**Kick-off: solar-powered space rover kit**

Our science-toy customers want a six-wheeled rover that a child of ten builds at home and runs on sunlight alone. It should teach gears, so part of the gearing must be in view and an aerial must turn. The child chooses between driving off and standing still with the show running. It also has a head and two arms that stay as they are set.

Targets:
- Volume: 100,000 kits a year.
- Size: within 120 × 90 × 90 mm, with arms down and panel flat. Mass: 80 g at most.
- Power: 1.5 V and 0.12 W in full sun. No battery.
- Speed: at least 20 mm/s on a flat floor. It should climb a 10° ramp.
- Rough ground: all six wheels stay down with any one of them on a 6 mm pebble.
- Aerial: one to four turns a second, so that the eye can follow it.
- The panel can be set square to a sun 50° above the horizon and stays there.
- Built by hand, without screws, liquid glue or soldering.
- Left on a sunny window sill, it may reach 60 °C.
- EN 71-1 and ASTM F963. No wire ends within reach of fingers.
- Cost: 5 US dollars packed, ex works.

We mould plastic kits. Our toolroom builds plain two-part moulds that open in a straight line, without sliding cores. We have no assembly line: people only pack bags, so anything soldered must arrive finished.

## Design

**What 0.12 W has to move**

1. *Load.* At the 80 g limit the rover weighs 0.78 N. A 10° ramp takes 0.78 × sin 10° = 0.14 N. I allow another 0.08 N for plain bearings and soft treads, so 0.22 N in all. On a 12.6 mm wheel radius that is 2.8 mN·m.

2. *Motor.* I buy a 6 × 12 mm coreless motor already soldered to a 30 × 35 mm panel. It takes 60 mA × 1.5 V = 0.09 W. If half comes out at 8,300 rpm (869 rad/s), it gives 0.05 mN·m. Panel and motor are wired directly; shade is the switch. A battery and board would add cost and soldering.

**Six wheels on uneven ground**

3. *Suspension.* With fixed axles, a pebble under one wheel would lift its neighbours. Instead, each side has a bogie with two wheels 32.6 mm apart and a separate 32 mm front leg. The body stands on two bogie pivots and one leg at its upper stop, while the other leg droops.
   - A 6 mm pebble tilts a bogie by asin(6/32.6) = 10.6°. With 5° for the body's own tilt, the 20° stops are not reached.
   - A leg swings from 15° to 50° below level, which gives 32 × (sin 50° − sin 15°) = 16 mm of droop.

4. *Driven wheels.* Driving the front pair too would need a gear train almost 50 mm long on each side, across a moving joint. Four driven wheels cost less. The drive shaft runs through the bogie pivots, so rocking never changes a gear centre. An 8-tooth pinion drives two 10-tooth idlers, and these drive 22 teeth on the wheels: 2.75:1, module 0.8.

**166:1 inside a 28 mm wide box**

5. *Reduction.* A worm would be shorter, but it wastes power, and our moulds would leave a parting line along its thread. I use an 8:25 crown stage and four 10:27 spur stages, module 0.5: 3.125 × 2.7⁴ = 166. The stages zigzag between the drive shaft and one lay shaft, 9.3 mm apart. One compound gear is used four times.

6. *Motor position.* A motor parallel to the shaft would sit 8.25 mm away with an 8:25 pair. Its 3 mm radius and the 7.15 mm gears need 10.15 mm. So the motor points at the shaft and drives a crown gear.

7. *Result.* At about 45 % efficiency the shaft gets 0.05 × 166 × 0.45 = 3.7 mN·m. The ramp needs 2.8 / 2.75 = 1.0 mN·m, which leaves 2.7 mN·m for bogie losses and the show's share; both still have to be worked out. The shaft turns at 50 rpm and the wheels at 18 rpm: 24 mm/s.

**Driving, or standing with the show on**

8. *Clutch.* Sliding a gear out of mesh would make the child hunt for tooth gaps. An eight-dog clutch with pointed dogs turns itself aside. The selector moves it 2.8 mm: 2.0 mm of overlap and 0.8 mm clear.

9. *Show.* Its branch leaves before the clutch. A 9-tooth sun drives three 15-tooth planets in a fixed 39-tooth ring. They carry a 51-tooth ring that turns the aerial's 8-tooth pinion. The sun runs at 127 rpm, the carrier at 24 and the aerial at 152, or 2.5 turns a second.

**Poses held by plastic springs**

10. *Springs.* Screws are ruled out, so joints use split pins and clips. ABS springs well enough to snap. I aim for at most 14 MPa of lasting stress, because higher stress relaxes sooner, above all on a hot sill.
    - Shoulder: a 2 g arm with 2 g in the claw needs about 1.6 mN·m. Pads at an estimated 1.4 N give 2 × 0.3 × 1.4 × 2.45 = 2.1 mN·m.
    - Tray: about 7 g at 19 mm needs 1.3 mN·m. Its two leaves, at an estimated 2.1 N each, rub on the eyes at 2.65 mm and load the trunnions inside them at 1.45 mm: 2 × 0.3 × 2.1 × (2.65 + 1.45) = 5.2 mN·m. It tilts 48° up and 35° down.

**Making it**

- *Body, legs, bogies, wheels, arms, head, aerial, tray, deck, clutch, selector, and every moulding not named below:* ABS. At 100,000 a year the moulds pay, and pieces of one colour can share a tool. Barbs have windows beneath them, so a straight core forms their undersides.
- *Gearbox gears, sun, sun cap and spacer:* moulded acetal, for low friction. Gates stay off the teeth.
- *Dome:* clear amber PC.
- *Shafts:* stainless wire cut to length, 2 mm round and 1.8 mm hexagonal. The hexagon carries torque without a key.
- *Treads and panel strips:* die-cut self-adhesive foam.
- *Bought:* the panel with its motor.
- *Leads:* two 0.8 mm wires drop through a 12 mm window in the tray and enter the motor pocket. Their 37 mm loop covers the 29 mm span with the tray fully raised.

**Building order**

1. Fit the right leg to the right body half, then the bogie with its idlers and collars. Press one drive pinion on the hex shaft and push it through the pivot; its hub holds the shaft square.
2. Add the crown gear. Press the pinion on the motor, pass the motor through the tray's window, stick the panel down and seat the motor.
3. Stack the shafts, gears, clutch and selector.
4. Build the planetary set on its deck. Press the deck in and snap the tray on.
5. Close the left half; funnels find the shafts. Add the left leg, the bogie with its idlers and collars, and the pinion.
6. Snap on the padded wheels and the arms, then fit the aerial pinion, dome, aerial, neck and head.

Wheels, arms and head sit outside, so the body stays closed if one has to be replaced.

**Check against the brief**

- Size: met, about 105 × 76 × 79 mm.
- Mass: met on an estimated 68 g; to be weighed.
- Power: met by the panel's rating, 1.5 V and 0.12 W.
- Speed: 24 mm/s by calculation; to be tested with the show running.
- 10° ramp: torque suffices if bogie losses and the show take less than 2.7 mN·m at the shaft; grip to be tested.
- 6 mm pebble: met by geometry. Climbing onto it under power is to be tested.
- Aerial: 2.5 turns a second by calculation; to be tested.
- Gearing in view: met, the planetary set turns under the clear dome.
- Driving or standing: met by the clutch.
- Panel angle: met; 40° is needed and 48° is available. Its hold is to be tested. In that position the turning aerial can shade a corner of the panel at times; if the current then falls below the motor's 60 mA, the dish must be made lower.
- Head and arms: hold to be tested; the shoulder has the least margin.
- Hand assembly: no screws, liquid glue or soldering. The force is to be tested: if the spoked wheel's bore gripped the short shaft along its full 4.8 mm, pressing it in might take 70 to 95 N, which is hard for a ten-year-old. So the bore grips along only 2.4 mm and guides the shaft along the rest, which halves the force to 35 to 48 N; whether children manage that and the wheel still holds is to be tested.
- 60 °C: to be tested; the springs may relax. A loaded arm sinks once the shoulder has lost a quarter of its force, so its pin needs to be larger or of a plastic that creeps less.
- Toy standards: to be tested.
- Wire ends: met. The shafts' ends lie in blind bores or inside the closed body and dome. The leads' bare soldered ends under the panel could be touched through the tray's window, so the panel's supplier seals both in one bead of epoxy. At 10.6 × 4.4 mm and 1.7 mm deep it sits inside the 12 mm window; this adds a little to the panel's price.
- Volume: moulding, wire cutting and die-cutting suit it.
- Cost: not costed, so the 5 US dollars aren't shown; panel with motor, mouldings and packing must be priced before release. Repeated gears, straight moulds, one motor and no electronics serve it.
- Two-part moulds: met; no piece needs a sliding core.

Weak spots still open:
- The springs are bent by only 0.1 to 0.2 mm, about the scatter of mouldings, so their moulds must be tuned on first shots, and each joint's hold worked out for the loosest fit.
- Sharp spring roots may see local peaks of about 21 MPa, above my 14 MPa aim; these roots must be rounded.
- The face-gear mesh under the deck keeps little tooth overlap once all play is taken up. That play must be added up, and the face teeth set deeper if too little is left.

design.py (build123d, millimetres) builds the pieces and their assembly, and ends with product, the parts list, where each made piece names the folder of its shop programs. Its other words: bodies: what moves as one, the first standing still; joins: how the copies of a body hold; joints: a tree, each at 0 in the pose drawn; flexible: thin and springy; stops: copies that meet at the end of a range; couples: gears, screws, belts and cables; followers: pushed along until they touch; rolls: how it runs on the floor; cables: drawn only; order: each copy with the way it comes from, and how far; show: about six seconds of the product at work; along: threaded on before the wire is fixed; bends: pressed aside as the other moves; yearly: how many are made in a year; spec: the ratings, loads, sizes and flows of such a product; drives: what moves each axis; tools: tool points with their payload. Part 1 of 3:

FILE: design.py
"""Solar rover kit: six wheels on rocking legs and bogies, one motor, a planetary set under a clear dome."""

import functools
import math

from build123d import *


# The body's frame has its origin on the hex shaft: x to the rear, y to the rover's right, z along the planetary axis.
LEFT, RIGHT = -1, 1
WALL = 1.3
DRAFT, LEAST_DRAFT = 1, 0.6
PLAY = 0.2  # running fits and end play
TIGHT = 0.06  # the motor's saddles, and steel in a hub of ABS
CRUSH, RIB_D = 0.09, 0.8  # press fits on flats, edges or ribs, which yield without splitting the hub
END_PLAY = 0.1  # between the gears of one stack
LEAD = 0.3  # lead-in chamfers
GATE_D, DIMPLE_D, DIMPLE_H = 0.7, 1.4, 0.3  # a gear's pin gate lies in a dimple, below the running face

# How far each friction spring is bent in its seat: none stands at more than 14 MPa, which ABS bears for good
SHOULDER_PRELOAD, ELBOW_PRELOAD, FOREARM_PRELOAD, HEAD_PRELOAD, TRAY_PRELOAD, SELECTOR_PRELOAD = 0.14, 0.14, 0.11, 0.1, 0.2, 0.1

# Split snap pins
SNAP_D, SNAP_BORE, SNAP_SLIT = 5, 2.8, 1.2
BARB_W, BARB_H, BARB_LAND, BARB_WINDOW = 2.6, 1.5, 0.3, 1
WHEEL_BARB, LEG_BARB, PIVOT_BARB, SHOULDER_BARB = 0.42, 0.35, 0.25, 0.22

# Steel shafts, inside the body
SHAFT_D, SHORT_SHAFT, MEDIUM_SHAFT, LONG_SHAFT = 2, 16, 23, 26
HEX_AF, HEX_L, HEX_HOLE = 1.8, 51, 2.5
GEAR_BORE, SEAT_D, SEAT_L = 2.2, 2.1, 2.6

# Gearbox, module 0.5
FINE = 0.5
MOTOR_TEETH, CROWN_TEETH, WHEEL_TEETH, PINION_TEETH, FACE_TEETH = 8, 25, 27, 10, 26
FINE_SHIFT, FINE_CENTRES, LAY_ANGLE, RISER_ANGLE = 0.2, 9.3, 183.7, 67
WHEEL_W, PINION_L = 1.5, 4.5
FACE_TOOTH_H, FACE_TOOTH_ENDS = 1.3, [(-0.3, 0.34, 0.85), (0.7, 0.22, 1.55)]  # from the pitch circle, width of tip and of root
CROWN_DEPTH, FACE_DEPTH = 0.3, 0.4  # how far the face teeth reach inside their pinion's pitch circle
FIRST_Y, SECOND_Y, BRANCH_Y, RISER_Y = 8.2, 3.7, 6.2, 2.1  # right face of each compound gear
THIRD_HUB, THIRD_HUB_D = 2.5, 3.8
DOGS, DOG_R, DOG_H, DOG_POINT, DOG_ANGLE = 8, (2.4, 4.6), 2.2, 0.6, 18  # the selector's dog clutch
CLUTCH_D, CLUTCH_W, CLUTCH_L, CLUTCH_HUB_D, SELECTOR_TRAVEL = 14.2, 1.3, 7.6, 3.9, 2.8
SPACER_D, SPACER_L = 5.6, 1.6  # holds the lay gear and the clutch gear from the left
BOSS_D, BOSS_ROOM = 4.3, 0.45  # the shafts' bosses, and their gap to a wheel's teeth
GATE_R = 4  # on the wheels' webs

# Motor: 6 x 12 coreless, pointing at the hex shaft
MOTOR_D, MOTOR_L, MOTOR_SHAFT, MOTOR_SHAFT_L, MOTOR_NOSE = 6, 12, 0.8, 4, 2.2
MOTOR_ANGLE, MOTOR_Y, MOTOR_FACE = 60, 7.5, 9.7
MOTOR_PINION_L, MOTOR_PINION_SEAT, MOTOR_PINION_HUB = 3, 2.3, (3.2, 0.7)  # the shaft bottoms in a blind bore
POCKET_R, POCKET_END, POCKET_CAP, LEAD_HOLE, WIRE_D = 5.4, 25.4, 3.4, 3.4, 0.8

# Body
BOWL_AT, BOWL_TILT, BOWL_A, BOWL_B = (-24.3, 0, 27.2), 20, 29.8, 25.3
BOWL_ROWS = [(0, 29.8), (-3.6, 29.1), (-8.4, 26.4), (-10.2, 24)]  # depth under the rim, half length
WAIST_ROWS = [(-10.2, 24), (-13.1, 19.9), (-17.7, 16.9), (-22, 15.1), (-26, 13.8)]
SKID_X, SKID_H, SKID_W = (-8.7, -2.3), 1.5, 6
BOX_Y, BOX_FLOOR, BOX_ROOF, BOX_BACK, BOX_BACK_ANGLE, BOX_CHAMFER = 14, 9.9, 12.9, 13.5, -20, 1.8
LEG_X, DRUM_R, DRUM_Y, RECESS_Y = -18.6, (10.7, 10.1), 14.5, 11.5
WELL_D, WELL_Y, WELL_FLOOR = 7.2, 9.7, 1.1  # the leg's pin stands in a well, which gives its fingers their length
SHOULDER_AT, SHOULDER_R, SHOULDER_Y, SHOULDER_EYE, SHOULDER_BEARING = (-7.6, 19.3), (8.7, 7.1), 24, 4.9, 3
COLUMN_R = 6
LEDGE_GAP, LEDGE_W, LEDGE_L, LEDGE_T, LEDGE_LEAD = 0.4, 4.5, 11, (1.2, 2.4), 0.5  # under the deck's ear, beside the antenna pinion's foot
BULGE = [(8.7, 8.8), (11.7, 12.6), (11.7, 22)]  # over the transfer gear; its underside is coned to clear the face teeth
PIVOT_D, PIVOT_BORE, PIVOT_GRIP = 6.5, 4.3, 6.8
PEGS, PEG_D, PEG_L, POST_D = [(-3.6, 12.6), (12.3, 3.6), (-33, 9.5)], 2.2, 2.8, 4
HINGE_AT, HINGE_D, TRUNNION_D, HINGE_EYE, HINGE_Y = (2.7, 33.6), 3, 2.9, 5.3, (3.2, 6.2)
TRAY_RANGE, TRAY_STOP = (-35, 48), (0.9, 4.1)  # a toe on the knuckle meets a rib this far before and under the hinge
LUGS, LUG_D, LUG_H, DOME_PIN_D, DOME_PIN_H = [(-20.2, -21.9), (-20.2, 21.9), (20.2, 21.9), (9.3, -21.9)], 4.4, 4.6, 2, 3
SELECTOR_Y, SELECTOR_H, SELECTOR_NECK, SELECTOR_PLATE, SELECTOR_LEAF, SELECTOR_T = -4.3, 6, 2, 4.3, 7.4, 1  # at the rear
SELECTOR_PIP, DETENT_H, DETENT_FOOT, DETENT_TOP = 0.8, 0.5, 2.3, 0.7  # the ridge between the selector's two places

# Planetary set and antenna, module 0.8
COARSE = 0.8
SUN_TEETH, PLANET_TEETH, RING_TEETH, CARRIER_TEETH, TRANSFER_TEETH, ANTENNA_TEETH = 9, 15, 39, 51, 22, 8
PLANETS, SPOKES = 3, 3
SUN_X, SUN_Z, SUN_L = -23.3, 16.8, 7.8
PLANET_R, PLANET_Z, PLANET_W, PLANET_PIN_D, PLANET_PIN_SEAT, PLANET_HUB_D = 9.6, 20.9, 2.6, 3, 2.5, 5.2
PLANET_RECESS_D = 6.2  # clears the stub of the gate on the rim of the pin's head
DECK_Z, DECK_TOP, DECK_T, DECK_R, DECK_WELL_R, DECK_NOSE = 19.5, 23.5, 1.1, 21.3, 17.7, 4.5
DECK_PEGS, DECK_PEG_D, DECK_PEG_Y = [(-10.8, LEFT), (-10.8, RIGHT), (10.4, RIGHT)], 2.4, (16.7, 19.1)
CUP_R, TRANSFER_POST_D, TRANSFER_POST_Z, TRANSFER_W = 4.9, 3.9, 14.5, 2.4  # under the deck
SUN_CAP_D, SUN_CAP_SEAT, SUN_CAP_FLOOR, SUN_GATE_R = 4.6, 1.6, 0.8, 1.65  # under the deck
CARRIER_Z, CARRIER_W, CARRIER_BORE = 24, 3, 34.6
SPINNER_Z, SPINNER_D, SPINNER_RIM, SPINNER_HUB_D, SPINNER_TOP, SPINNER_GRIP = 27.4, 27.2, 1.8, 4.7, 33, 2.4
ANTENNA_CENTRES, ANTENNA_BEARING, ANTENNA_Z, ANTENNA_STEM, ANTENNA_PIN_D, ANTENNA_FOOT_Z = 23.8, -45, 39.6, 6.3, 3, 21.6
ANTENNA_FLANGE_D, ANTENNA_STEM_D, ANTENNA_HUB_D = 10, 4.9, 7
DISH_W, DISH_H, DISH_Z, DISH_LIP, DISH_T = 14.4, 11, 1.2, -5, 1.2
DISH_CENTRE, DISH_R, DISH_LEAN = (-6.5, 10.6), (7.6, 32), 35  # radii up and across

# Dome, neck and head
DOME_H, DOME_T, DOME_BAND, DOME_BOSS_R, DOME_BOSS_H = 14.1, 1.1, 0.9, 6.5, 2.3
DOME_RINGS, DOME_MERIDIANS, DOME_LINE = (0.38, 0.7), 12, 0.3
NECK_AT, NECK_TILT, NECK_D, NECK_T, NECK_COLLAR_D = (-9.2, 0, 12.9), 14, 10.2, 1.2, 13
NECK_HOOKS, NECK_HOOK_W, NECK_HOOK_T, NECK_GRIP, NECK_BARB, NECK_NOSE = 2.6, 3.4, (1.05, 0.95), 3.9, 0.28, 1.2  # inside the dome
NECK_PIVOT, NECK_BARREL_D, NECK_BARREL_L = (-0.4, 4.6), 4.3, 11
HEAD_PIP_D, HEAD_PIP_L, HEAD_CATCH, HEAD_RAMP = 2, 0.85, 0.25, 30  # in the barrel's ends
EAR_R, EAR_ROOT, EAR_T, EAR_SLOT = 1.8, 5.2, 1, 0.9
HEAD_W, HEAD_Z, HEAD_FRONT, HEAD_BACK, HEAD_VISOR, HEAD_CHAMFER = 19.4, (3.2, 13), 6.2, 6.8, 9, 2
HEAD_RIBS, HEAD_RIB_PITCH, HEAD_RIB_T, HEAD_CORE = 5, 3.1, 1.3, -4.2
EYE_Y, EYE_Z, EYE_D, EYE_BORE, EYE_L = 4.5, 8, 7, 4.5, 3

# Tray and panel
TRAY_X, TRAY_W, TRAY_TOP, TRAY_FLOOR, TRAY_WINDOW = (3, 37.4), 38.8, 3.4, 1.7, 12
TRAY_WALL, TRAY_LEAF, TRAY_SLOT, TRAY_BARB = 1.6, 13, 1, 0.3  # the front wall's two leaves, under the panel's edge
PANEL_X, PANEL_L, PANEL_W, PANEL_T, PANEL_LINES, PANEL_PADS = 19.3, 30, 35, 2.6, 12, 7
PANEL_BEAD = (10.6, 4.4, 1.7)  # epoxy over the leads' soldered ends, inside the tray's window
STRIP_L, STRIP_W, STRIP_T, STRIP_Y = 22, 6, 1, 14  # under the panel

# Arms
ARM_DRUM_D, ARM_DRUM_L, ARM_OFFSET, ARM_Z, ARM_D, ARM_BARREL = (13.8, 10.2), 6.8, 3.6, 4.1, 5.1, (8.7, 29.5)
ARM_FLOOR, ARM_FLOOR_T, ARM_PIN_BORE, ARM_PIN_SLIT = 3.5, 1.1, 2.6, 1.6  # the snap pin and its root in the shoulder drum
ARM_GRIP = ARM_FLOOR + SHOULDER_BEARING + 0.15
ARM_PIN_D, ARM_PIN_PAD = SHOULDER_EYE - PLAY, PLAY / 2 + SHOULDER_PRELOAD  # the pin runs free; only the pads under its barbs spring in the eye
JOINT_PIN_D, JOINT_PIN_L, JOINT_CAP_D, JOINT_CAP_L, JOINT_W = 2.3, 5.2, 4.2, 1.1, 5
ELBOW_MOUTH, FOREARM_MOUTH = 1.8, 1.9
CLIP_WINDOW, CLIP_LIP_W, CLIP_STRIP_T = (-1.65, 2), 2.6, 0.92  # the forearm's spring strips, under the elbow's pin
ARM_POCKET_PITCH, FOREARM_POCKET_PITCH, ARM_POCKET_W, ARM_RIB = 6.4, 5.6, 2.6, 1.1
ELBOW_REACH = 4.3
FOREARM_BARREL, WRIST_X, CLAW_X, CLAW_R, CLAW_W = (5.5, 18.2), 20, 22.2, (2.2, 3.3), 3

# Legs, bogies and wheels
LEG_L, KNEE_L, KNEE_ANGLE, LEG_DEPTH, LEG_W, LEG_END_W, LEG_HUB_D, LEG_HUB_L, LEG_GRIP = 32, 19.6, -12.3, 5.3, 4.6, 6, 13, 5.2, 4.1
LEG_SWING = (15, 50)  # the wheel's direction under the pivot, from stop to stop
CONE_Y, CONE_R, CONE_L = 24, (7.9, 4.1), 8
BOGIE_Y, BOGIE_T, BOGIE_AXLE, BOGIE_CUP_R, BOGIE_CUP_L, BOGIE_HUB_R, BOGIE_TAB, BOGIE_SWING = 22.8, 4, (16.3, -9.2), 5.4, 4.8, 4.8, (3, 6.2), 20
DRIVE_TEETH, IDLER_TEETH, TREAD_GEAR_TEETH, IDLER_X, IDLER_W, IDLER_STEM = 8, 10, 22, 7.35, 2.5, 2.2
DRIVE_W, DRIVE_SHIFT, JOURNAL_L = 2.9, 0.2, 5.7  # the pinion's hub runs in the bogie's pivot and carries the hex shaft
COLLAR_D, COLLAR_BORE, COLLAR_L = 4.2, 1.9, 2.4  # behind the bogie
WHEEL_Y, WHEEL_L, WHEEL_RIM_D, WHEEL_DRUM, WHEEL_DRUM_R, WHEEL_TAPER, WHEEL_HUB_L = 23, 15, 24.7, (2.8, 13.8), 11.35, 3, 7.5
WHEEL_RIB_PAIRS, WHEEL_RIB_GAP, KNOB_D = 3, 3, 10.3
PADS, PAD_T, PAD_W, PAD_ANGLE, PAD_NOTCH = 5, 1.5, 10.8, 64, (2.4, 1.6, 3.2)

BODY_ROLL, BODY_PITCH, BODY_HEIGHT = -2.7, -1, 23.7
LEG_POSE, BOGIE_POSE = {LEFT: 21.5, RIGHT: 15}, {LEFT: 14, RIGHT: 1}
SHOULDER_POSE, SWIVEL_POSE, ELBOW_POSE = {LEFT: 29, RIGHT: 7.5}, {LEFT: 8, RIGHT: 53}, {LEFT: 29, RIGHT: -3}
WHEEL_POSE = {"front": 92, "middle": 146, "rear": 92}  # where a pad's key lies
HEAD_POSE, TRAY_POSE, ANTENNA_POSE = 23, 0, -33


def polar(radius, angle, centre=(0, 0)):
    return (centre[0] + radius * math.cos(math.radians(angle)), centre[1] + radius * math.sin(math.radians(angle)))


def bearing(a, b):
    return math.degrees(math.atan2(b[1] - a[1], b[0] - a[0]))


def slope(angle):
    return math.tan(math.radians(angle))


# Places that follow from the sizes
HEX_AT, LEG_AT = (0, 0), (LEG_X, 0)
LAY_AT = polar(FINE_CENTRES, LAY_ANGLE)
RISER_AT = polar(FINE_CENTRES, RISER_ANGLE, LEG_AT)
SUN_AT = (SUN_X, 0)
TRANSFER_AT = (RISER_AT[0], -math.sqrt((COARSE * (SUN_TEETH + TRANSFER_TEETH) / 2 + 0.1) ** 2 - (RISER_AT[0] - SUN_X) ** 2))
ANTENNA_AT = polar(ANTENNA_CENTRES, ANTENNA_BEARING, SUN_AT)
FACE_ROOT_Z = RISER_AT[1] + FINE * PINION_TEETH / 2 - FACE_DEPTH + FACE_TOOTH_H
COMPOUND_L, WHEEL_TIP = WHEEL_W + PINION_L, FINE * (WHEEL_TEETH / 2 + 1 - FINE_SHIFT)
CROWN_Y = BOX_Y - WALL  # the tooth force holds the crown against the right wall, and its mesh is set from there
CROWN_W, CROWN_L = CROWN_Y - MOTOR_Y - FINE * MOTOR_TEETH / 2 + CROWN_DEPTH - FACE_TOOTH_H, CROWN_Y - SECOND_Y - END_PLAY
THIRD_Y, CLUTCH_GEAR_Y = FIRST_Y - COMPOUND_L - END_PLAY, SECOND_Y - COMPOUND_L - END_PLAY
THIRD_L = THIRD_Y - CLUTCH_GEAR_Y + WHEEL_W
SPACER_Y, CLUTCH_Y = THIRD_Y - THIRD_L - END_PLAY, CLUTCH_GEAR_Y - WHEEL_W - DOG_H - PLAY
LAY_GATE_R = (THIRD_HUB_D + GEAR_BORE) / 4
DETENT_Y = SELECTOR_Y + SELECTOR_LEAF - SELECTOR_TRAVEL / 2
EAR_Y = HEAD_RIB_PITCH * (HEAD_RIBS - 1) / 2
SUN_SHAFT_Z = SUN_Z - 2 * PLAY - DECK_T - SUN_CAP_SEAT
KNEE = polar(KNEE_L, 180 - KNEE_ANGLE)
LEG_Y = RECESS_Y + PLAY
PAD_R = WHEEL_DRUM_R - (WHEEL_DRUM[1] - WHEEL_DRUM[0]) / 2 * slope(WHEEL_TAPER)
RIM = Plane(Pos(*BOWL_AT) * Rot(0, -BOWL_TILT, 0))


def across(at, y, side, angle=0):
    """A plane on an axis across the body through at = (x, z): its z points to that side, its x lies at angle from the rear, upward."""
    dx, dz = polar(1, angle)
    return Plane((at[0], y, at[1]), x_dir=(dx, 0, dz), z_dir=(0, side, 0))


def upright(at, z=0):
    return Plane.XY.shift_origin((*at, 0)).offset(z)


MOTOR = Plane((0, MOTOR_Y, 0), x_dir=(0, 1, 0), z_dir=across(HEX_AT, 0, LEFT, MOTOR_ANGLE).x_dir)
BACK = across(HEX_AT, 0, LEFT, BOX_BACK_ANGLE)
NECK = Plane(RIM.location * Pos(*NECK_AT))
NECK_SEAT = Plane(Rot(0, -NECK_TILT, 0))


# Features that many pieces share; each works on the part that is being built
def outline(corners, plane=Plane.XY, radius=0):
    with BuildSketch(plane) as sketch:
        area = sum(a[0] * b[1] - a[1] * b[0] for a, b in zip(corners, [*corners[1:], corners[0]]))
        Polygon(*(corners if area > 0 else corners[::-1]), align=None)
        if radius:
            fillet(sketch.vertices(), radius)
    return sketch.sketch


def oblong(x0, x1, y0, y1, plane=Plane.XY, radius=0):
    return outline([(x0, y0), (x1, y0), (x1, y1), (x0, y1)], plane, radius)


def disc(d, plane=Plane.XY, at=(0, 0)):
    with BuildSketch(plane) as sketch:
        with Locations(at):
            Circle(d / 2)
    return sketch.sketch


def turned(profile, plane=Plane.XY, mode=Mode.ADD):
    """Revolves (radius, height) corners about the plane's z axis."""
    revolve(outline(profile, Plane(plane.origin, x_dir=plane.x_dir, z_dir=-plane.y_dir)), Axis(plane.origin, plane.z_dir), mode=mode)


def stud(d, z0, z1, plane=Plane.XY, draft=0, lead=0, mode=Mode.ADD):
    """A round pin from z0 to z1 that narrows toward z1."""
    r, way = d / 2 - abs(z1 - z0) * slope(draft), math.copysign(1, z1 - z0)
    turned([(0, z0), (d / 2, z0), *([(r, z1 - way * lead), (r - lead, z1)] if lead else [(r, z1)]), (0, z1)], plane, mode)


def bore(d, z0, z1, plane=Plane.XY, draft=0, lead=0):
    """A hole from its mouth at z0 to z1."""
    r, way = d / 2 - abs(z1 - z0) * slope(draft), math.copysign(1, z1 - z0)
    turned([(0, z0), *([(d / 2 + lead, z0), (d / 2, z0 + way * lead)] if lead else [(d / 2, z0)]), (r, z1), (0, z1)], plane, Mode.SUBTRACT)


def socket(d, z0, z1, plane, lead=0.2):
    """A deep hole that tapers down to a short straight seat at its end."""
    way = math.copysign(1, z1 - z0)
    r = d / 2 + (abs(z1 - z0) - SEAT_L) * slope(DRAFT)
    turned([(0, z0), (r + lead, z0), (r, z0 + way * 2 * lead), (d / 2, z1 - way * SEAT_L), (d / 2, z1), (0, z1)], plane, Mode.SUBTRACT)


def gate_dimple(x, z, way):
    """The dimple round a pin gate in the face at z, with the gate's stub; way points into the piece."""
    bore(DIMPLE_D, z, z + way * DIMPLE_H, upright((x, 0)))
    stud(GATE_D, z + way * DIMPLE_H, z + way * DIMPLE_H / 3, upright((x, 0)))


def barb_windows(plane, d, floor, grip, pad=0):
    """The room under the two barbs of a snap pin, which widens down through the floor; it may leave a pad that rises toward each barb."""
    low = -floor - 4
    grow, outer, w = (grip - low) * slope(LEAST_DRAFT), d / 2 + BARB_WINDOW - 0.2, BARB_W / 2 + 0.03
    inner = d / 2 + (pad or -0.11)
    fall = (pad + 0.05) * (grip - low) / grip if pad else grow
    with BuildPart() as windows:
        turned([(inner - fall, low), (outer + grow, low), (outer, grip), (inner, grip)], plane)
        edge_on = Plane(plane.origin, x_dir=plane.y_dir, z_dir=plane.x_dir)
        extrude(outline([(-w - grow, low), (w + grow, low), (w, grip), (-w, grip)], edge_on), d, both=True, mode=Mode.INTERSECT)
    return windows.part


def snap_pin(plane, grip, floor, d=SNAP_D, hollow=SNAP_BORE, solid=0, barb=WHEEL_BARB, slit=SNAP_SLIT, pad=0):
    """A split hollow pin standing on the plane, with two barbs at the height grip and windows under them through the floor."""
    r, top = d / 2, grip + BARB_H
    with BuildPart() as pin:
        turned([(0, 0), (r + pad + barb, 0), (r + pad + barb, grip + BARB_LAND), (r - 0.12, top), (0, top)], plane)
        extrude(oblong(-d, d, -BARB_W / 2, BARB_W / 2, plane), top, mode=Mode.INTERSECT)
        stud(d, 0, top, plane, draft=LEAST_DRAFT)
        bore(hollow, top, solid, plane, draft=LEAST_DRAFT)
        extrude(oblong(-slit / 2, slit / 2, -d, d, plane.offset(top)), -top, taper=LEAST_DRAFT, mode=Mode.SUBTRACT)
    add(pin.part)
    add(barb_windows(plane, d, floor, grip, pad), mode=Mode.SUBTRACT)


def gear(teeth, module, z=0, shift=0, thinner=0.1, addendum=1, dedendum=1.25):
    """Outline of a 20 degree involute gear at height z, with a tooth on +x; thinner is the tooth's share of the backlash."""
    pitch, pressure = module * teeth / 2, math.radians(20)
    base, tip, root = pitch * math.cos(pressure), pitch + module * (addendum + shift), pitch - module * (dedendum - shift)
    foot = max(base, root)

    def half(r):
        roll = math.acos(base / max(r, base))
        return math.degrees((math.pi / 2 + 2 * shift * math.tan(pressure) - thinner / module) / teeth + math.tan(pressure) - pressure - math.tan(roll) + roll)

    flank = [foot, (foot + tip) / 2, tip]
    edges, step = [], 360 / teeth
    for a in (k * step for k in range(teeth)):
        rising, falling = [polar(r, a - half(r)) for r in flank], [polar(r, a + half(r)) for r in flank[::-1]]
        gap = [polar(root, a + half(root)), polar(root, a + step - half(root))]
        edges += [Edge.make_three_point_arc(*rising), Edge.make_line(rising[-1], falling[0]), Edge.make_three_point_arc(*falling), Edge.make_line(*gap)]
        if foot > root:
            edges += [Edge.make_line(falling[-1], gap[0]), Edge.make_line(gap[1], polar(foot, a + step - half(foot)))]
    return Face(Wire(edges)).moved(Pos(0, 0, z))


def teeth(face, z1, mode=Mode.ADD):
    extrude(face, z1 - face.center().Z, dir=(0, 0, 1), mode=mode)


def fine_wheel(z0, z1):
    teeth(gear(WHEEL_TEETH, FINE, z0, -FINE_SHIFT, 0.04), z1)


def fine_pinion(z0, z1, count=PINION_TEETH):
    teeth(gear(count, FINE, z0, FINE_SHIFT, 0.04, dedendum=1.5), z1)


def face_ring(count):
    """Outer radius of the ring that carries face teeth."""
    return FINE * count / 2 + FACE_TOOTH_ENDS[1][0] + 0.05


def face_teeth(count, z, way):
    """Crown teeth standing on the height z, one of them on +x; their flanks flatten outward, as the pinion rolls on them."""
    foot, top = z - way * 0.2, z + way * FACE_TOOTH_H
    with BuildPart() as tooth:
        ends = [outline([(-root / 2, foot), (root / 2, foot), (root / 2, z), (tip / 2, top), (-tip / 2, top), (-root / 2, z)], Plane.YZ.offset(FINE * count / 2 + dr)) for dr, tip, root in FACE_TOOTH_ENDS]
        loft(ends, ruled=True)
    with PolarLocations(0, count):
        add(tooth.part)


def dogs(z, way, angle, inner):
    """Narrow clutch dogs with pointed ends, which turn each other aside as they meet."""
    corners = [(inner, -1), (DOG_R[1], -1), (DOG_R[1], 1), (inner, 1)]
    with BuildPart() as dog:
        rows = [(0, DOG_ANGLE), (DOG_H - DOG_POINT, DOG_ANGLE), (DOG_H, 1)]
        loft([outline([(r, u * r * slope(width / 2)) for r, u in corners], Plane.XY.offset(z + way * h)) for h, width in rows], ruled=True)
    with PolarLocations(0, DOGS, angle):
        add(dog.part)


def hexagon(af, z=0, plane=Plane.XY):
    with BuildSketch(plane.offset(z)) as sketch:
        RegularPolygon(af / 2, 6, major_radius=False)
    return sketch.sketch


def grip_hole(d, z0, z1, plane=Plane.XY, crush=CRUSH):
    # A six-sided hole from its mouth at z0: three flats grip a steel shaft of the diameter d, and the hub springs between them
    with BuildSketch(plane.offset(z0)) as hole:
        RegularPolygon((d - crush) / 2, 3, major_radius=False)
        RegularPolygon(d / 2 + 0.05, 3, major_radius=False, rotation=60, mode=Mode.INTERSECT)
    extrude(hole.sketch, z1 - z0, dir=plane.z_dir, mode=Mode.SUBTRACT)
    bore(d - 0.2, z0, z0 + math.copysign(0.5, z1 - z0), plane, lead=0.35)


def grip_pin(d, z0, z1, plane=Plane.XY, edges=6):
    # A pin from its root at z0, whose edges crush in a round hole of the diameter d like a knurl
    with BuildPart() as pin:
        with BuildSketch(plane.offset(z0)):
            RegularPolygon((d + CRUSH) / 2, edges)
        extrude(amount=z1 - z0)
        stud(d + LEAD, z0, z1, plane, lead=0.45, mode=Mode.INTERSECT)
    add(pin.part)


def oval(half_length, height, inset=0):
    """A section of the bowl or the dome, about the rim's centre."""
    with BuildSketch(Plane.XY.offset(height)) as sketch:
        Ellipse(half_length - inset, half_length * BOWL_B / BOWL_A - inset)
    return sketch.sketch


# Body
def gearbox_outline(inset, plane):
    def corner(angle_a, a, angle_b, b):
        (ax, az), (bx, bz) = polar(1, angle_a), polar(1, angle_b)
        return (((a - inset) * bz - (b - inset) * az) / (ax * bz - az * bx), ((b - inset) * ax - (a - inset) * bx) / (ax * bz - az * bx))

    sides = [(-90, BOX_FLOOR), (BOX_BACK_ANGLE, BOX_BACK), (MOTOR_ANGLE, BOX_ROOF), (125, 17), (180, 15.5)]
    return outline([corner(*a, *b) for a, b in zip(sides, [*sides[1:], sides[0]])], plane, max(2.4 - inset, 0.5))


def flank(y):
    """The plane at y in which sketches read (x, z)."""
    return Plane.XZ.offset(-y)


@functools.cache
def bowl(inset):
    """The oval bowl and its waist, about the rim's centre; inset moves the surface inward."""
    with BuildPart() as part:
        rows = [(h + (1 if inset and h == 0 else 0), a, inset * k) for (h, a), k in zip(BOWL_ROWS, (1, 1.05, 1.35, 1.7))]
        loft([oval(a, h, i) for h, a, i in rows], ruled=True)
        loft([oval(a, h, inset * k) for (h, a), k in zip(WAIST_ROWS, (1.7, 1.45, 1.15, 1.05, 1))])
    return part.part.moved(RIM.location)


def above_rim(height=0):
    with BuildPart() as part:
        extrude(oblong(-40, 40, -40, 40, RIM.offset(height)), 20)
    return part.part


@functools.cache
def hull(side, inset):
    """One side of the body as a solid; with an inset it is the room inside, open at the rim and the split."""
    past = 1 if inset else 0
    with BuildPart() as part:
        add(bowl(inset))
        edge = BOX_Y - BOX_CHAMFER - 0.4 * inset
        levels = [(-past, inset - past * slope(DRAFT)), (edge, inset + edge * slope(DRAFT)), (BOX_Y - inset, BOX_CHAMFER + 0.55 * inset)]
        loft([gearbox_outline(i, flank(side * y)) for y, i in levels], ruled=True)
        for at, (r0, r1), end in ((LEG_AT, DRUM_R, DRUM_Y), (SHOULDER_AT, SHOULDER_R, SHOULDER_Y)):
            turned([(0, -2), (r0 - inset + 2 * (r0 - r1) / end, -2), (r1 - inset + inset * (r0 - r1) / end, end - inset), (0, end - inset)], across(at, 0, side, 120))
        if side == LEFT:
            turned([(0, BULGE[0][1] + inset), (BULGE[0][0] - 0.5 * inset, BULGE[0][1] + inset), (BULGE[1][0] - inset, BULGE[1][1] + 0.3 * inset), (BULGE[2][0] - inset, BULGE[2][1]), (0, BULGE[2][1])], upright(TRANSFER_AT))
            with BuildPart():  # the column under the antenna
                x, y, r = *ANTENNA_AT, COLUMN_R - inset
                with BuildSketch(Plane.XY.offset(SHOULDER_AT[1] + 1)):
                    with Locations(ANTENNA_AT):
                        Circle(r)
                    Polygon((x - r, y), (x + r, y), (x + r + 0.45, y + 18), (x - r - 0.45, y + 18), align=None)
                extrude(amount=20)
                add(above_rim(past), mode=Mode.SUBTRACT)
        extrude(oblong(-80, 40, -30, 60, flank(-side * past)), 40, dir=(0, -side, 0), mode=Mode.SUBTRACT)
    return part.part


def leg_notch(side):
    """The gap in the drum's rim whose two ends stop the leg."""
    top, bottom = (180 + swing - KNEE_ANGLE for swing in LEG_SWING)
    upper, lower = polar(LEG_DEPTH / 2, top - 90, LEG_AT), polar(LEG_DEPTH / 2, bottom + 90, LEG_AT)
    return outline([upper, polar(14, top, upper), polar(14, bottom, lower), lower], flank(side * RECESS_Y))


def hinge_notch(side):
    """The gap in the rim in which the tray's knuckle turns."""
    x, z = HINGE_AT
    with BuildPart() as notch:
        extrude(outline([(x - 4, z - 2.9), (x, z - 2.9), (x + 5, z - 4.1), (x + 5, z + 6), (x - 4, z + 6)], flank(0)), HINGE_Y[0], dir=(0, side, 0))
    return notch.part


def selector_slot():
    half = SELECTOR_H / 2 + PLAY
    with BuildPart() as slot:
        extrude(oblong(BOX_BACK - 2, BOX_BACK + 1, -half, half, BACK), SELECTOR_NECK / 2 + SELECTOR_TRAVEL - SELECTOR_Y, taper=LEAST_DRAFT)
    return slot.part


def lid_seat(grow=0):
    """Where the left half's lid of the motor pocket reaches across the split."""
    with BuildPart() as seat:
        half = POCKET_R + 0.6 + grow
        extrude(oblong(BOX_ROOF - 2, POCKET_END + 2, -half, half, across(HEX_AT, 0, RIGHT, MOTOR_ANGLE)), MOTOR_Y, taper=DRAFT)
    return seat.part


def pocket_profile(inset=0):
    cap = POCKET_END - POCKET_CAP
    r = POCKET_R - inset
    return [(0, BOX_ROOF - 1), (r, BOX_ROOF - 1), (r, cap - 0.8), (r + 0.3, cap), (r + 0.3, POCKET_END - 1 - inset), (r - 0.7, POCKET_END - 0.2 - inset), (0, POCKET_END + 0.1 - inset)]


@functools.cache
def motor_pocket():
    """The whole pocket with its piece of the roof: two saddles grip the can, the last one backs it."""
    with BuildPart() as pocket:
        turned(pocket_profile(), MOTOR)
        stud(6, POCKET_END - 0.4, POCKET_END + 1.2, MOTOR, lead=LEAD)
        grip, room, rear = (MOTOR_D - TIGHT) / 2, POCKET_R - WALL, MOTOR_FACE + MOTOR_L
        turned([(0, 10), (grip, 10), (grip, BOX_ROOF + 0.4), (room, BOX_ROOF + 0.6), (room, rear - 3.4), (grip, rear - 3.3), (grip, rear), (grip - 0.6, rear), (grip - 0.6, POCKET_END - 1.6), (LEAD_HOLE / 2, POCKET_END - 1.2), (LEAD_HOLE / 2, POCKET_END + 2), (0, POCKET_END + 2)], MOTOR, Mode.SUBTRACT)
    return pocket.part


def body_snaps(side):
    """Plane, grip, floor, diameter, bore, solid foot and barb of the pins that carry the bogie and the leg; the leg's foot shuts a shaft in."""
    return [
        (across(HEX_AT, side * BOX_Y, side), PIVOT_GRIP, WALL, PIVOT_D, PIVOT_BORE, 0, PIVOT_BARB),
        (across(LEG_AT, side * WELL_Y, side), RECESS_Y - WELL_Y + LEG_GRIP, WELL_FLOOR, SNAP_D, SNAP_BORE, MEDIUM_SHAFT / 2 + 1.1 - WELL_Y, LEG_BARB)]


def shaft_bosses(side):
    """For each fixed shaft: its place, its length, where its boss ends, and the axis and reach of the wheel that passes the boss."""
    if side == RIGHT:
        return [(LAY_AT, LONG_SHAFT, FIRST_Y + END_PLAY, HEX_AT, CROWN_Y), (LEG_AT, MEDIUM_SHAFT, BRANCH_Y + END_PLAY, LAY_AT, WELL_Y - WELL_FLOOR),
                (RISER_AT, MEDIUM_SHAFT, RISER_Y + END_PLAY, LEG_AT, BRANCH_Y + 0.6)]
    return [(LAY_AT, LONG_SHAFT, SPACER_L - SPACER_Y, HEX_AT, CLUTCH_W + SELECTOR_TRAVEL - CLUTCH_Y + 0.7),
            (LEG_AT, MEDIUM_SHAFT, COMPOUND_L + END_PLAY - BRANCH_Y, LAY_AT, THIRD_HUB + WHEEL_W - THIRD_Y + 0.6),
            (RISER_AT, MEDIUM_SHAFT, COMPOUND_L + END_PLAY - RISER_Y, None, None)]


def detent():
    """The ridge across the back wall, in the selector's plane."""
    foot, top, wall = DETENT_FOOT / 2, DETENT_TOP / 2, BOX_BACK - DETENT_Y * slope(DRAFT)
    corners = [(wall - 0.3, -foot), (wall, -foot), (wall + DETENT_H, -top), (wall + DETENT_H, top), (wall, foot), (wall - 0.3, foot)]
    return outline([(x, DETENT_Y + y) for x, y in corners], Plane(Rot(0, -BOX_BACK_ANGLE, 0)))


def ear_ledge():
    """Backs the deck's ear while the antenna is pressed into its pinion; the chamfered end slides under the ear as the body is closed."""
    x, top = ANTENNA_AT[0] + SHAFT_D / 2 + LEDGE_GAP, DECK_TOP - DECK_T
    with BuildPart() as ledge:
        section = outline([(x, top), (x, top - LEDGE_T[0]), (x + LEDGE_W, top - LEDGE_T[1]), (x + LEDGE_W, top)], flank(-SHOULDER_Y))
        extrude(section, LEDGE_L, dir=(0, RIGHT, 0), taper=LEAST_DRAFT)
        chamfer(ledge.faces().sort_by(Axis.Y)[-1].edges().sort_by(Axis.Z)[-1], LEDGE_LEAD)
    return ledge.part


def dome_pins(side):
    return [Plane(RIM.location * Pos(a, y, 0)) for a, y in LUGS if y * side > 0]


def lug_outline(a, y, plane):
    """The tab from the rim to one of the dome's lugs."""
    r, inward, along = LUG_D / 2 + 0.15, -math.copysign(1, y), -math.copysign(1, a)
    with BuildSketch(plane) as sketch:
        with Locations((a, y)):
            Circle(r)
        add(outline([(a - along * r, y), (a - along * (r + 0.2), y + inward * 7), (a + along * 6, y + inward * 2.4), (a + along * 0.7 * r, y - inward * 0.7 * r)]))
    return sketch.sketch


def body_half(side):
    def axis(at):
        return across(at, 0, side, 90)

    deck_mouth = DECK_PEG_Y[0] + (END_PLAY if side == LEFT else 0)
    with BuildPart() as inside:
        # Posts of the pegs that hold the halves together, bosses of the lay shafts, sockets of the deck, back of the tray's hinge
        for at in PEGS:
            stud(POST_D + 2 * 25 * slope(DRAFT), 25, 0, axis(at), draft=DRAFT)
        for at, _, end, wheel, reach in shaft_bosses(side):
            with BuildPart():
                stud(BOSS_D + 2 * (18 - end) * slope(DRAFT), 18, end, axis(at), draft=DRAFT)
                if wheel:  # scalloped where a wheel passes
                    stud(2 * (WHEEL_TIP + BOSS_ROOM), reach, end, axis(wheel), draft=-LEAST_DRAFT, mode=Mode.SUBTRACT)
        for dx in (dx for dx, s in DECK_PEGS if s == side):
            stud(DECK_PEG_D + 2.05, 25, deck_mouth, axis((SUN_X + dx, DECK_Z)), draft=LEAST_DRAFT)
        stud(HINGE_EYE + 0.4, 14, HINGE_Y[0], axis(HINGE_AT), draft=LEAST_DRAFT)
        x, z = HINGE_AT  # the tray's stop
        extrude(oblong(x - TRAY_STOP[0], x + 0.2, z - TRAY_STOP[1] - 0.4, z - 2.5, flank(0)), 8, dir=(0, side, 0), taper=-LEAST_DRAFT)
        stud(SHOULDER_EYE + 2.3, SHOULDER_Y, SHOULDER_Y - SHOULDER_BEARING, axis(SHOULDER_AT))
        stud(2 * DRUM_R[1] - 0.4, DRUM_Y, RECESS_Y - WALL, axis(LEG_AT), draft=DRAFT)
        stud(WELL_D + 2 * WELL_FLOOR, RECESS_Y, WELL_Y - WELL_FLOOR, axis(LEG_AT), draft=DRAFT)
        if side == LEFT:
            # A flat on the riser shaft's boss clears the transfer gear's face teeth, and a slot takes the thin wall under the flat
            (x, z), flat = RISER_AT, FACE_ROOT_Z - FACE_TOOTH_H - BOSS_ROOM - 0.1
            extrude(oblong(x - BOSS_D / 2, x + BOSS_D / 2, flat, z + BOSS_D, flank(0)), 20, dir=(0, LEFT, 0), taper=LEAST_DRAFT, mode=Mode.SUBTRACT)
            extrude(oblong(x - 0.75, x + 0.75, z, z + BOSS_D, flank(-3)), MEDIUM_SHAFT / 2 - 3, dir=(0, LEFT, 0), taper=LEAST_DRAFT, mode=Mode.SUBTRACT)
            a, y = LUGS[3]
            extrude(outline([(a - 2, y + 1.2), (a - 2.2, y - 3), (a + 2.2, y - 3), (a + 2, y + 1.2)], RIM), -1.6)
            add(ear_ledge())
        add(hull(side, WALL / 2), mode=Mode.INTERSECT)
        add(above_rim(), mode=Mode.SUBTRACT)

    with BuildPart() as half:
        add(hull(side, 0))
        for a, y in LUGS[:3]:
            if y * side > 0:
                extrude(lug_outline(a, y, Plane(RIM.location * Rot(side * DRAFT, 0, 0))), -3, taper=8)
        add(hull(side, WALL), mode=Mode.SUBTRACT)
        add(inside.part)
        extrude(oblong(-40, 40, -40, 40, Plane(RIM.location * Rot(-side * LEAST_DRAFT, 0, 0))), 20, mode=Mode.SUBTRACT)  # draft of the rim
        for plane in dome_pins(side):
            grip_pin(DOME_PIN_D, -LEAD, DOME_PIN_H, plane)

        # Drum of the front leg, snap pins, and the ribs that limit the bogie
        bore(LEG_HUB_D + 0.5, DRUM_Y + 3, RECESS_Y, axis(LEG_AT))
        bore(WELL_D, RECESS_Y, WELL_Y, axis(LEG_AT), draft=DRAFT)
        extrude(leg_notch(side), 3.5, dir=(0, side, 0), mode=Mode.SUBTRACT)
        for sizes in body_snaps(side):
            snap_pin(*sizes)
        for way in (-1, 1):
            stop = across(HEX_AT, side * BOX_Y, side, -90 + way * BOGIE_SWING)
            v = -way * side * BOGIE_TAB[0] / 2
            extrude(oblong(BOGIE_HUB_R + 0.1, BOGIE_TAB[1] + 0.2, v, v * 2.1, stop), 2)

        # Shaft bores, sockets and the shoulder's eye
        if side == LEFT:  # the clutch's hub slides through here, and the funnel finds the hex shaft as the body is closed
            bore(PIVOT_BORE - 0.1, BOX_Y - WALL, BOX_Y, axis(HEX_AT), lead=0.5)
        else:  # the hex shaft passes clear
            bore(HEX_HOLE, BOX_Y, BOX_Y - WALL, axis(HEX_AT), lead=LEAD)
        for at, length, end, *_ in shaft_bosses(side):
            socket(SEAT_D, end, length / 2 + END_PLAY, axis(at), lead=0.2 if side == RIGHT else 0.35)
        for dx in (dx for dx, s in DECK_PEGS if s == side):
            r, mouth = DECK_PEG_D / 2 + (0.04 if side == LEFT else 0), deck_mouth
            turned([(0, mouth - 3), (r + LEAD + 0.1, mouth - 3), (r + LEAD, mouth), (r, mouth + LEAD), (r, DECK_PEG_Y[1] + PLAY), (0, DECK_PEG_Y[1] + PLAY)], axis((SUN_X + dx, DECK_Z)), Mode.SUBTRACT)
        bore(SHOULDER_EYE + 2 * SHOULDER_BEARING * slope(DRAFT), SHOULDER_Y, SHOULDER_Y - SHOULDER_BEARING, axis(SHOULDER_AT), draft=DRAFT, lead=LEAD)

        # Eye of the tray's hinge
        stud(HINGE_EYE, HINGE_Y[0], HINGE_Y[1], axis(HINGE_AT))
        add(hinge_notch(side), mode=Mode.SUBTRACT)
        bore(HINGE_D, HINGE_Y[0], HINGE_Y[1], axis(HINGE_AT), lead=LEAD)

        # Skid under the floor
        extrude(oblong(*SKID_X, -BOX_FLOOR - SKID_H, -BOX_FLOOR + 0.5, flank(0)), SKID_W / 2, dir=(0, side, 0))

        if side == LEFT:
            for at in PEGS:
                bore(PEG_D, 0, PEG_L + PLAY, axis(at), lead=LEAD)
            add(selector_slot(), mode=Mode.SUBTRACT)
            with BuildPart(mode=Mode.PRIVATE) as lid:
                lean = MOTOR_Y * slope(LEAST_DRAFT)
                loft([oblong(BOX_ROOF - WALL + i, BOX_ROOF + i, -8, 8, across(HEX_AT, y, RIGHT, MOTOR_ANGLE)) for y, i in ((0, 0), (MOTOR_Y, lean))])
                stud(2 * POCKET_R - 2, 10, 20, MOTOR, mode=Mode.SUBTRACT)
                add(motor_pocket())
                add(lid_seat(), mode=Mode.INTERSECT)
            add(lid.part)
        else:
            for at in PEGS:
                grip_pin(PEG_D, 0, -PEG_L, axis(at))
            extrude(oblong(BOX_BACK - WALL + 0.1, BOX_BACK - 0.1, -SELECTOR_H / 2, SELECTOR_H / 2, BACK), -SELECTOR_Y - SELECTOR_NECK / 2, taper=LEAST_DRAFT)
            extrude(detent(), SELECTOR_H / 2, both=True)
            stud(2 * POCKET_R - 2, 10, 20, MOTOR, mode=Mode.SUBTRACT)
            add(motor_pocket())
            for v in (-2.4, 2.4):
                extrude(oblong(BOX_ROOF - 0.5, POCKET_END - POCKET_CAP - 1.2, v - 0.5, v + 0.5, across(HEX_AT, MOTOR_Y + POCKET_R - 1.1, RIGHT, MOTOR_ANGLE)), 1.4)
            add(lid_seat(0.05), mode=Mode.SUBTRACT)
            # The rib that keeps the motor from creeping into the crown gear
            extrude(oblong(MOTOR_FACE - 1.2, MOTOR_FACE - 0.05, -1.5, 1.5, across(HEX_AT, BOX_Y - WALL + 0.1, LEFT, MOTOR_ANGLE)), BOX_Y - WALL - MOTOR_Y - MOTOR_NOSE / 2 - LEAD, taper=LEAST_DRAFT)
    return half.part


def make_left_body():
    return body_half(LEFT)


def make_right_body():
    return body_half(RIGHT)


# Gearbox
def make_motor():
    with BuildPart() as can:
        stud(MOTOR_D, -MOTOR_L, 0, lead=LEAD)
        stud(MOTOR_NOSE, 0, 0.5)
        bore(MOTOR_D - 1, -MOTOR_L, -MOTOR_L + 0.4)
        bore(MOTOR_SHAFT + 0.06, 0.5, -MOTOR_L + 2)
    return can.part


def make_motor_shaft():
    with BuildPart() as shaft:
        stud(MOTOR_SHAFT, -MOTOR_L + 2.1, MOTOR_SHAFT_L, lead=0.1)
    return shaft.part


def make_motor_pinion():
    hub_d, hub_l = MOTOR_PINION_HUB
    with BuildPart() as pinion:
        stud(hub_d, 0, hub_l)
        fine_pinion(hub_l, MOTOR_PINION_L, MOTOR_TEETH)
        grip_hole(MOTOR_SHAFT, 0, MOTOR_PINION_SEAT)
    return pinion.part


def make_crown_gear():
    r = face_ring(CROWN_TEETH)
    with BuildPart() as crown:
        turned([(0, 0), (2.2, 0), (2.2, 0.3), (r, 0.3), (r, CROWN_W), (r - 1.2, CROWN_W), (r - 1.4, 1.4), (0, 1.4)])
        face_teeth(CROWN_TEETH, CROWN_W, 1)
        fine_pinion(1.4, CROWN_L)
        bore(GEAR_BORE, 0, CROWN_L, lead=0.2)
    return crown.part


def make_compound_gear():
    with BuildPart() as compound:
        fine_wheel(0, WHEEL_W)
        fine_pinion(WHEEL_W, COMPOUND_L)
        bore(GEAR_BORE, 0, COMPOUND_L, lead=0.2)
        gate_dimple(GATE_R, 0, 1)
    return compound.part


def make_lay_gear():
    with BuildPart() as lay:
        stud(THIRD_HUB_D, 0, THIRD_HUB)
        fine_wheel(THIRD_HUB, THIRD_HUB + WHEEL_W)
        fine_pinion(THIRD_HUB + WHEEL_W, THIRD_L)
        bore(GEAR_BORE, THIRD_L, 0, lead=0.2)
        gate_dimple(LAY_GATE_R, 0, 1)
    return lay.part


def make_clutch_gear():
    with BuildPart() as wheel:
        fine_wheel(0, WHEEL_W)
        stud(2 * (DOG_R[0] - LEAD), WHEEL_W, WHEEL_W + DOG_H, draft=DRAFT)
        dogs(WHEEL_W, 1, 0, DOG_R[0] - LEAD - 0.1)
        bore(GEAR_BORE, 0, WHEEL_W + DOG_H, lead=0.2)
        gate_dimple(GATE_R, 0, 1)
    return wheel.part


def make_clutch():
    """Its long hub keeps it from cocking on the hex shaft when the fork pushes its rim."""
    with BuildPart() as clutch:
        stud(CLUTCH_D, 0, CLUTCH_W)
        stud(CLUTCH_HUB_D, CLUTCH_W, CLUTCH_L, draft=LEAST_DRAFT, lead=LEAD)
        dogs(0, -1, 180 / DOGS, DOG_R[0])
        extrude(hexagon(HEX_AF + 0.12), CLUTCH_L, mode=Mode.SUBTRACT)
        bore(HEX_AF, 0, 0.4, lead=LEAD)
    return clutch.part


def make_spacer():
    with BuildPart() as spacer:
        stud(SPACER_D, 0, SPACER_L)
        bore(GEAR_BORE, 0, SPACER_L, lead=0.2)
    return spacer.part

def make_selector():
    """x is the distance from the hex shaft. Two leaves straddle the back wall; the outer one's pip clicks over the ridge. The fork's pads hold the clutch's disc."""
    lean = (SELECTOR_Y + SELECTOR_LEAF) * slope(DRAFT)
    inner, outer, neck, end = BOX_BACK - WALL - 0.35, BOX_BACK + DETENT_H + 0.15, SELECTOR_NECK / 2, SELECTOR_LEAF + SELECTOR_PIP
    fork, jaw, tip, throat = CLUTCH_Y - CLUTCH_W / 2 - SELECTOR_Y, CLUTCH_W / 2 + END_PLAY, DOG_R[1] + 0.4, inner - SELECTOR_T
    with BuildPart() as selector:
        with BuildSketch():
            add(outline([(inner, end), (throat, end), (throat, neck), (throat - 0.4, neck - 0.4), (throat - 0.4, fork - jaw - 1.5), (inner - 0.4, fork - jaw - 1.5), (inner, fork - jaw - 1.1)]))
            add(oblong(outer, outer + SELECTOR_T, -SELECTOR_PLATE, end))
            add(oblong(BOX_BACK + 0.1, outer, -SELECTOR_PLATE, neck))
            add(oblong(inner, outer, -neck, neck))
            add(oblong(outer, BOX_BACK + 6.2, -0.75, 0.75, radius=0.5))
            for way in (-1, 1):
                add(outline([(x, fork + way * (jaw + y)) for x, y in ((tip, 0.2), (tip + 0.2, 0), (tip + 0.9, 0), (tip + 1.3, 0.25), (throat, 0.25), (throat, 1.5), (tip, 1.5))]))
            for x, way in ((BOX_BACK - WALL - lean, -1), (BOX_BACK - lean, 1)):
                with BuildSketch(mode=Mode.PRIVATE) as pip:
                    with Locations((x + way * (SELECTOR_PIP - SELECTOR_PRELOAD), SELECTOR_LEAF)):
                        Circle(SELECTOR_PIP)
                    add(oblong(throat, outer + SELECTOR_T, 0, end), mode=Mode.INTERSECT)
                add(pip.sketch)
        extrude(amount=SELECTOR_H / 2, both=True)
    return selector.part


def round_shaft(length):
    with BuildPart() as shaft:
        Cylinder(SHAFT_D / 2, length)
        chamfer(shaft.edges().filter_by(GeomType.CIRCLE), 0.15)
    return shaft.part


def make_short_shaft():
    return round_shaft(SHORT_SHAFT)


def make_medium_shaft():
    return round_shaft(MEDIUM_SHAFT)


def make_long_shaft():
    return round_shaft(LONG_SHAFT)


def make_hex_shaft():
    with BuildPart() as shaft:
        stud(HEX_AF + 0.4, 0, HEX_L / 2, lead=LEAD)
        stud(HEX_AF + 0.4, 0, -HEX_L / 2, lead=LEAD)
        extrude(hexagon(HEX_AF), HEX_L / 2, both=True, mode=Mode.INTERSECT)
    return shaft.part


# Planetary set; the deck's origin is on the sun's axis, at the body's z = 0
def from_sun(at):
    return (at[0] - SUN_X, at[1])


def deck_nose(inset):
    with BuildPart() as nose:
        loft([disc(2 * (DECK_R + 0.3 - inset), Plane.XY.offset(DECK_Z), (-DECK_NOSE, 0)), disc(2 * (DECK_R - inset), Plane.XY.offset(DECK_TOP))])
        extrude(oblong(DECK_PEGS[0][0] - 3, 40, -40, 40), 40, mode=Mode.SUBTRACT)
    return nose.part


def deck_plate(z):
    with BuildSketch(Plane.XY.offset(z)) as plate:
        Circle(DECK_R - 0.1)
        with Locations(from_sun(ANTENNA_AT)):
            Circle(COLUMN_R - WALL - 0.9)
        for dx, side in DECK_PEGS:
            add(oblong(dx - 3, dx + 3, side * DECK_PEG_Y[0], side * 30), mode=Mode.SUBTRACT)
    return plate.sketch


def make_deck():
    floor, transfer, thrust = DECK_Z + DECK_T, upright(from_sun(TRANSFER_AT)), SUN_Z + TRANSFER_W + END_PLAY
    with BuildPart() as deck:
        add(deck_nose(0))
        add(deck_nose(1.6), mode=Mode.SUBTRACT)
        extrude(deck_plate(DECK_TOP), -DECK_T)
        stud(2 * DECK_WELL_R, DECK_TOP - DECK_T, DECK_Z)
        for dx, side in DECK_PEGS:
            extrude(oblong(dx - 1.5, dx + 1.5, side * 12, side * DECK_PEG_Y[0], Plane.XY.offset(DECK_TOP - DECK_T)), DECK_Z - DECK_TOP + DECK_T)
            peg = across((dx, DECK_Z), 0, side)
            stud(DECK_PEG_D + LEAD, DECK_PEG_Y[0] - 1.4, DECK_PEG_Y[0], peg)
            if side == RIGHT:  # pressed home, so that the deck stays in the right half while the left one is put on
                grip_pin(DECK_PEG_D, *DECK_PEG_Y, peg)
            else:
                stud(DECK_PEG_D, *DECK_PEG_Y, peg, lead=0.5)
        teeth(gear(RING_TEETH, COARSE, floor, thinner=-0.12, addendum=1.25, dedendum=0.7), DECK_TOP, Mode.SUBTRACT)

        # The sun stands in a cup that is open toward the transfer gear
        with BuildPart():
            stud(2 * CUP_R + 2.4, DECK_Z, SUN_Z - PLAY - DECK_T, draft=DRAFT)
            bore(COARSE * (TRANSFER_TEETH + 2) + 0.8, 0, DECK_Z, transfer)
            extrude(oblong(3.8, 10, -10, 10), DECK_Z, mode=Mode.SUBTRACT)
        bore(2 * CUP_R, floor, SUN_Z - PLAY, draft=DRAFT)
        bore(SHAFT_D + PLAY, SUN_Z - PLAY, SUN_Z - 3, lead=0.2)
        # Two pads hold the transfer gear down: one round its post and one right over its pinion
        stud(TRANSFER_POST_D + 1.6, DECK_Z, thrust, transfer, lead=0.1)
        stud(2, DECK_Z, thrust, Plane(transfer.location * Pos(0, FINE * FACE_TEETH / 2)), lead=0.1)
        stud(TRANSFER_POST_D, DECK_Z, TRANSFER_POST_Z, transfer, draft=LEAST_DRAFT)
        socket(SHAFT_D, TRANSFER_POST_Z, TRANSFER_POST_Z + 4.2, transfer)
        bore(SHAFT_D + PLAY, DECK_TOP, DECK_Z, upright(from_sun(ANTENNA_AT)), lead=LEAD)
    return deck.part


def make_transfer_gear():
    """Spur teeth for the sun, and face teeth on a skirt for the gearbox; the origin is at the face teeth's roots."""
    r, spur, hub = face_ring(FACE_TEETH), SUN_Z - FACE_ROOT_Z, TRANSFER_POST_Z + END_PLAY / 2 - FACE_ROOT_Z
    with BuildPart() as transfer:
        teeth(gear(TRANSFER_TEETH, COARSE, spur), spur + TRANSFER_W)
        turned([(r - 1.2, 0), (r, 0), (r + 0.1, spur), (r - 1.3, spur)])
        turned([(3.05, spur), (r - 1.3, spur), (r - 1.33, spur + 1.1), (3.08, spur + 1.1)], mode=Mode.SUBTRACT)
        stud(6.1, spur, hub, draft=DRAFT)
        face_teeth(FACE_TEETH, 0, -1)
        bore(TRANSFER_POST_D + PLAY, spur + TRANSFER_W, hub, draft=LEAST_DRAFT, lead=0.2)
        gate_dimple(GATE_R, spur + TRANSFER_W, -1)
    return transfer.part


def make_transfer_cap():
    with BuildPart() as cap:
        stud(5.4, 0, -1, lead=0.2)
        grip_pin(SHAFT_D, 0, 4)
    return cap.part


def make_sun_gear():
    # Only the top of the bore grips and the rest guides, so that thumbs can press it along the short shaft
    with BuildPart() as sun:
        teeth(gear(SUN_TEETH, COARSE, thinner=0.14), SUN_L)
        grip_hole(SHAFT_D, SUN_L, SUN_L - SEAT_L)
        extrude(hexagon(GEAR_BORE, plane=Plane.XY.rotated((0, 0, 30))), SUN_L - SEAT_L, mode=Mode.SUBTRACT)
        gate_dimple(SUN_GATE_R, SUN_L, -1)
    return sun.part


def make_sun_cap():
    """The short shaft bottoms in it and in the spoked wheel, which sets the sun's end play."""
    with BuildPart() as cap:
        stud(SUN_CAP_D, SUN_CAP_SEAT, -SUN_CAP_FLOOR, lead=0.4)
        grip_hole(SHAFT_D, SUN_CAP_SEAT, 0)
    return cap.part


def make_planet():
    with BuildPart() as planet:
        teeth(gear(PLANET_TEETH, COARSE, thinner=0.14, addendum=0.9), PLANET_W)
        bore(PLANET_RECESS_D, 0, 1.2)
        bore(PLANET_PIN_D + PLAY, PLANET_W, 0, lead=0.2)
    return planet.part


def make_planet_pin():
    with BuildPart() as pin:
        stud(PLANET_HUB_D - 0.3, 1, 0, lead=0.2)
        stud(PLANET_PIN_D, 1, PLANET_W + PLAY, lead=0.1)
        grip_pin(PLANET_PIN_SEAT, PLANET_W + PLAY, CARRIER_Z + CARRIER_W - PLANET_Z - 0.8)
    return pin.part


def make_carrier():
    hub = PLANET_Z + PLANET_W + PLAY - CARRIER_Z
    root = COARSE * (CARRIER_TEETH / 2 - 1.25)
    with BuildPart() as arm:
        sides = [(PLANET_R - 0.5, -1.7), (root - 0.6, -2.9), (root - 0.6, 2.9), (PLANET_R - 0.5, 1.7)]
        extrude(outline(sides, Plane.XY.offset(1)), CARRIER_W - 1)
        stud(PLANET_HUB_D, CARRIER_W - 0.8, hub, upright((PLANET_R, 0)))
        extrude(outline([(PLANET_R, -0.8), (root, -2.05), (root, 2.05), (PLANET_R, 0.8)], Plane.XY.offset(CARRIER_W - 0.8)), 1, mode=Mode.SUBTRACT)
        bore(PLANET_PIN_SEAT, hub, CARRIER_W, upright((PLANET_R, 0)), lead=0.1)
    with BuildPart() as carrier:
        teeth(gear(CARRIER_TEETH, COARSE, addendum=0.95), CARRIER_W)
        turned([(root, CARRIER_W), (root + 2.4, CARRIER_W - 0.9), (root + 2.4, CARRIER_W)], mode=Mode.SUBTRACT)
        bore(CARRIER_BORE, 0, CARRIER_W)
        with PolarLocations(0, PLANETS):
            add(arm.part)
    return carrier.part


def make_spinner():
    """The three-spoked wheel on the sun's shaft; it keeps the carrier down, and the sun is pressed on up to its hub."""
    r, seat = SPINNER_D / 2, SUN_SHAFT_Z + SHORT_SHAFT - SPINNER_Z
    with BuildPart() as spoke:
        extrude(oblong(0, r - 0.5, -1.5, 1.5), 1)
        extrude(outline([(0, 0.5), (r + 0.7, 0), (r + 0.7, 1.4), (r, 2.2), (6.6, 2.2), (5.6, 1.6), (0, 2.6)], Plane.XZ), 0.55, both=True)
    with BuildPart() as spinner:
        turned([(r - SPINNER_RIM, 0), (r, 0), (r, 1), (r - 0.5, 1.5), (r - SPINNER_RIM + 0.4, 1.5), (r - SPINNER_RIM, 1.1)])
        with PolarLocations(0, SPOKES):
            add(spoke.part)
        stud(SPINNER_HUB_D, 0, SPINNER_TOP - SPINNER_Z, draft=DRAFT, lead=0.2)
        stud(SPINNER_HUB_D, 0, SUN_Z + SUN_L - SPINNER_Z, draft=DRAFT)
        bore(SHAFT_D + 0.3, SPINNER_TOP - SPINNER_Z, seat + 1, draft=LEAST_DRAFT)
        # Only the bore's inner end grips and the rest guides, which halves the force that presses the shaft in
        mouth = SUN_Z + SUN_L - SPINNER_Z
        grip_hole(SHAFT_D, mouth, seat, crush=TIGHT)
        extrude(hexagon(GEAR_BORE, mouth, Plane.XY.rotated((0, 0, 30))), seat - SPINNER_GRIP - mouth, mode=Mode.SUBTRACT)
    return spinner.part


def make_antenna_pinion():
    top = ANTENNA_Z - ANTENNA_STEM - CARRIER_Z
    with BuildPart() as pinion:
        teeth(gear(ANTENNA_TEETH, COARSE), CARRIER_W + 0.2)
        stud(8.1, CARRIER_W + 0.2, CARRIER_W + 1.3)
        stud(ANTENNA_HUB_D, CARRIER_W + 1.3, top, draft=DRAFT)
        stud(3.6, 0, DECK_TOP + 0.1 - CARRIER_Z)
        stud(SHAFT_D, 0, ANTENNA_FOOT_Z - CARRIER_Z, lead=0.2)
        bore(ANTENNA_PIN_D, top, top - 3.2, lead=LEAD)
    return pinion.part


def dish_outline():
    """The dish's outline as a prism along x, which widens toward the lip."""
    with BuildPart() as prism:
        extrude(oblong(-DISH_W / 2, DISH_W / 2, DISH_Z, DISH_Z + DISH_H, Plane.YZ.offset(DISH_LIP), 1.2), 10, taper=DRAFT)
    return prism.part


def dish_front(depth):
    """What lies in front of the dish's face, and depth into it, within its outline."""
    r, across_r = DISH_R
    pole, lean = polar(r - across_r, -DISH_LEAN, DISH_CENTRE), polar(1, 90 - DISH_LEAN)
    with BuildPart() as front:
        with BuildSketch(Plane.XZ):
            with Locations(DISH_CENTRE):
                Circle(r + depth)
        revolve(axis=Axis((pole[0], 0, pole[1]), (lean[0], 0, lean[1])))
        add(dish_outline(), mode=Mode.INTERSECT)
    return front.part
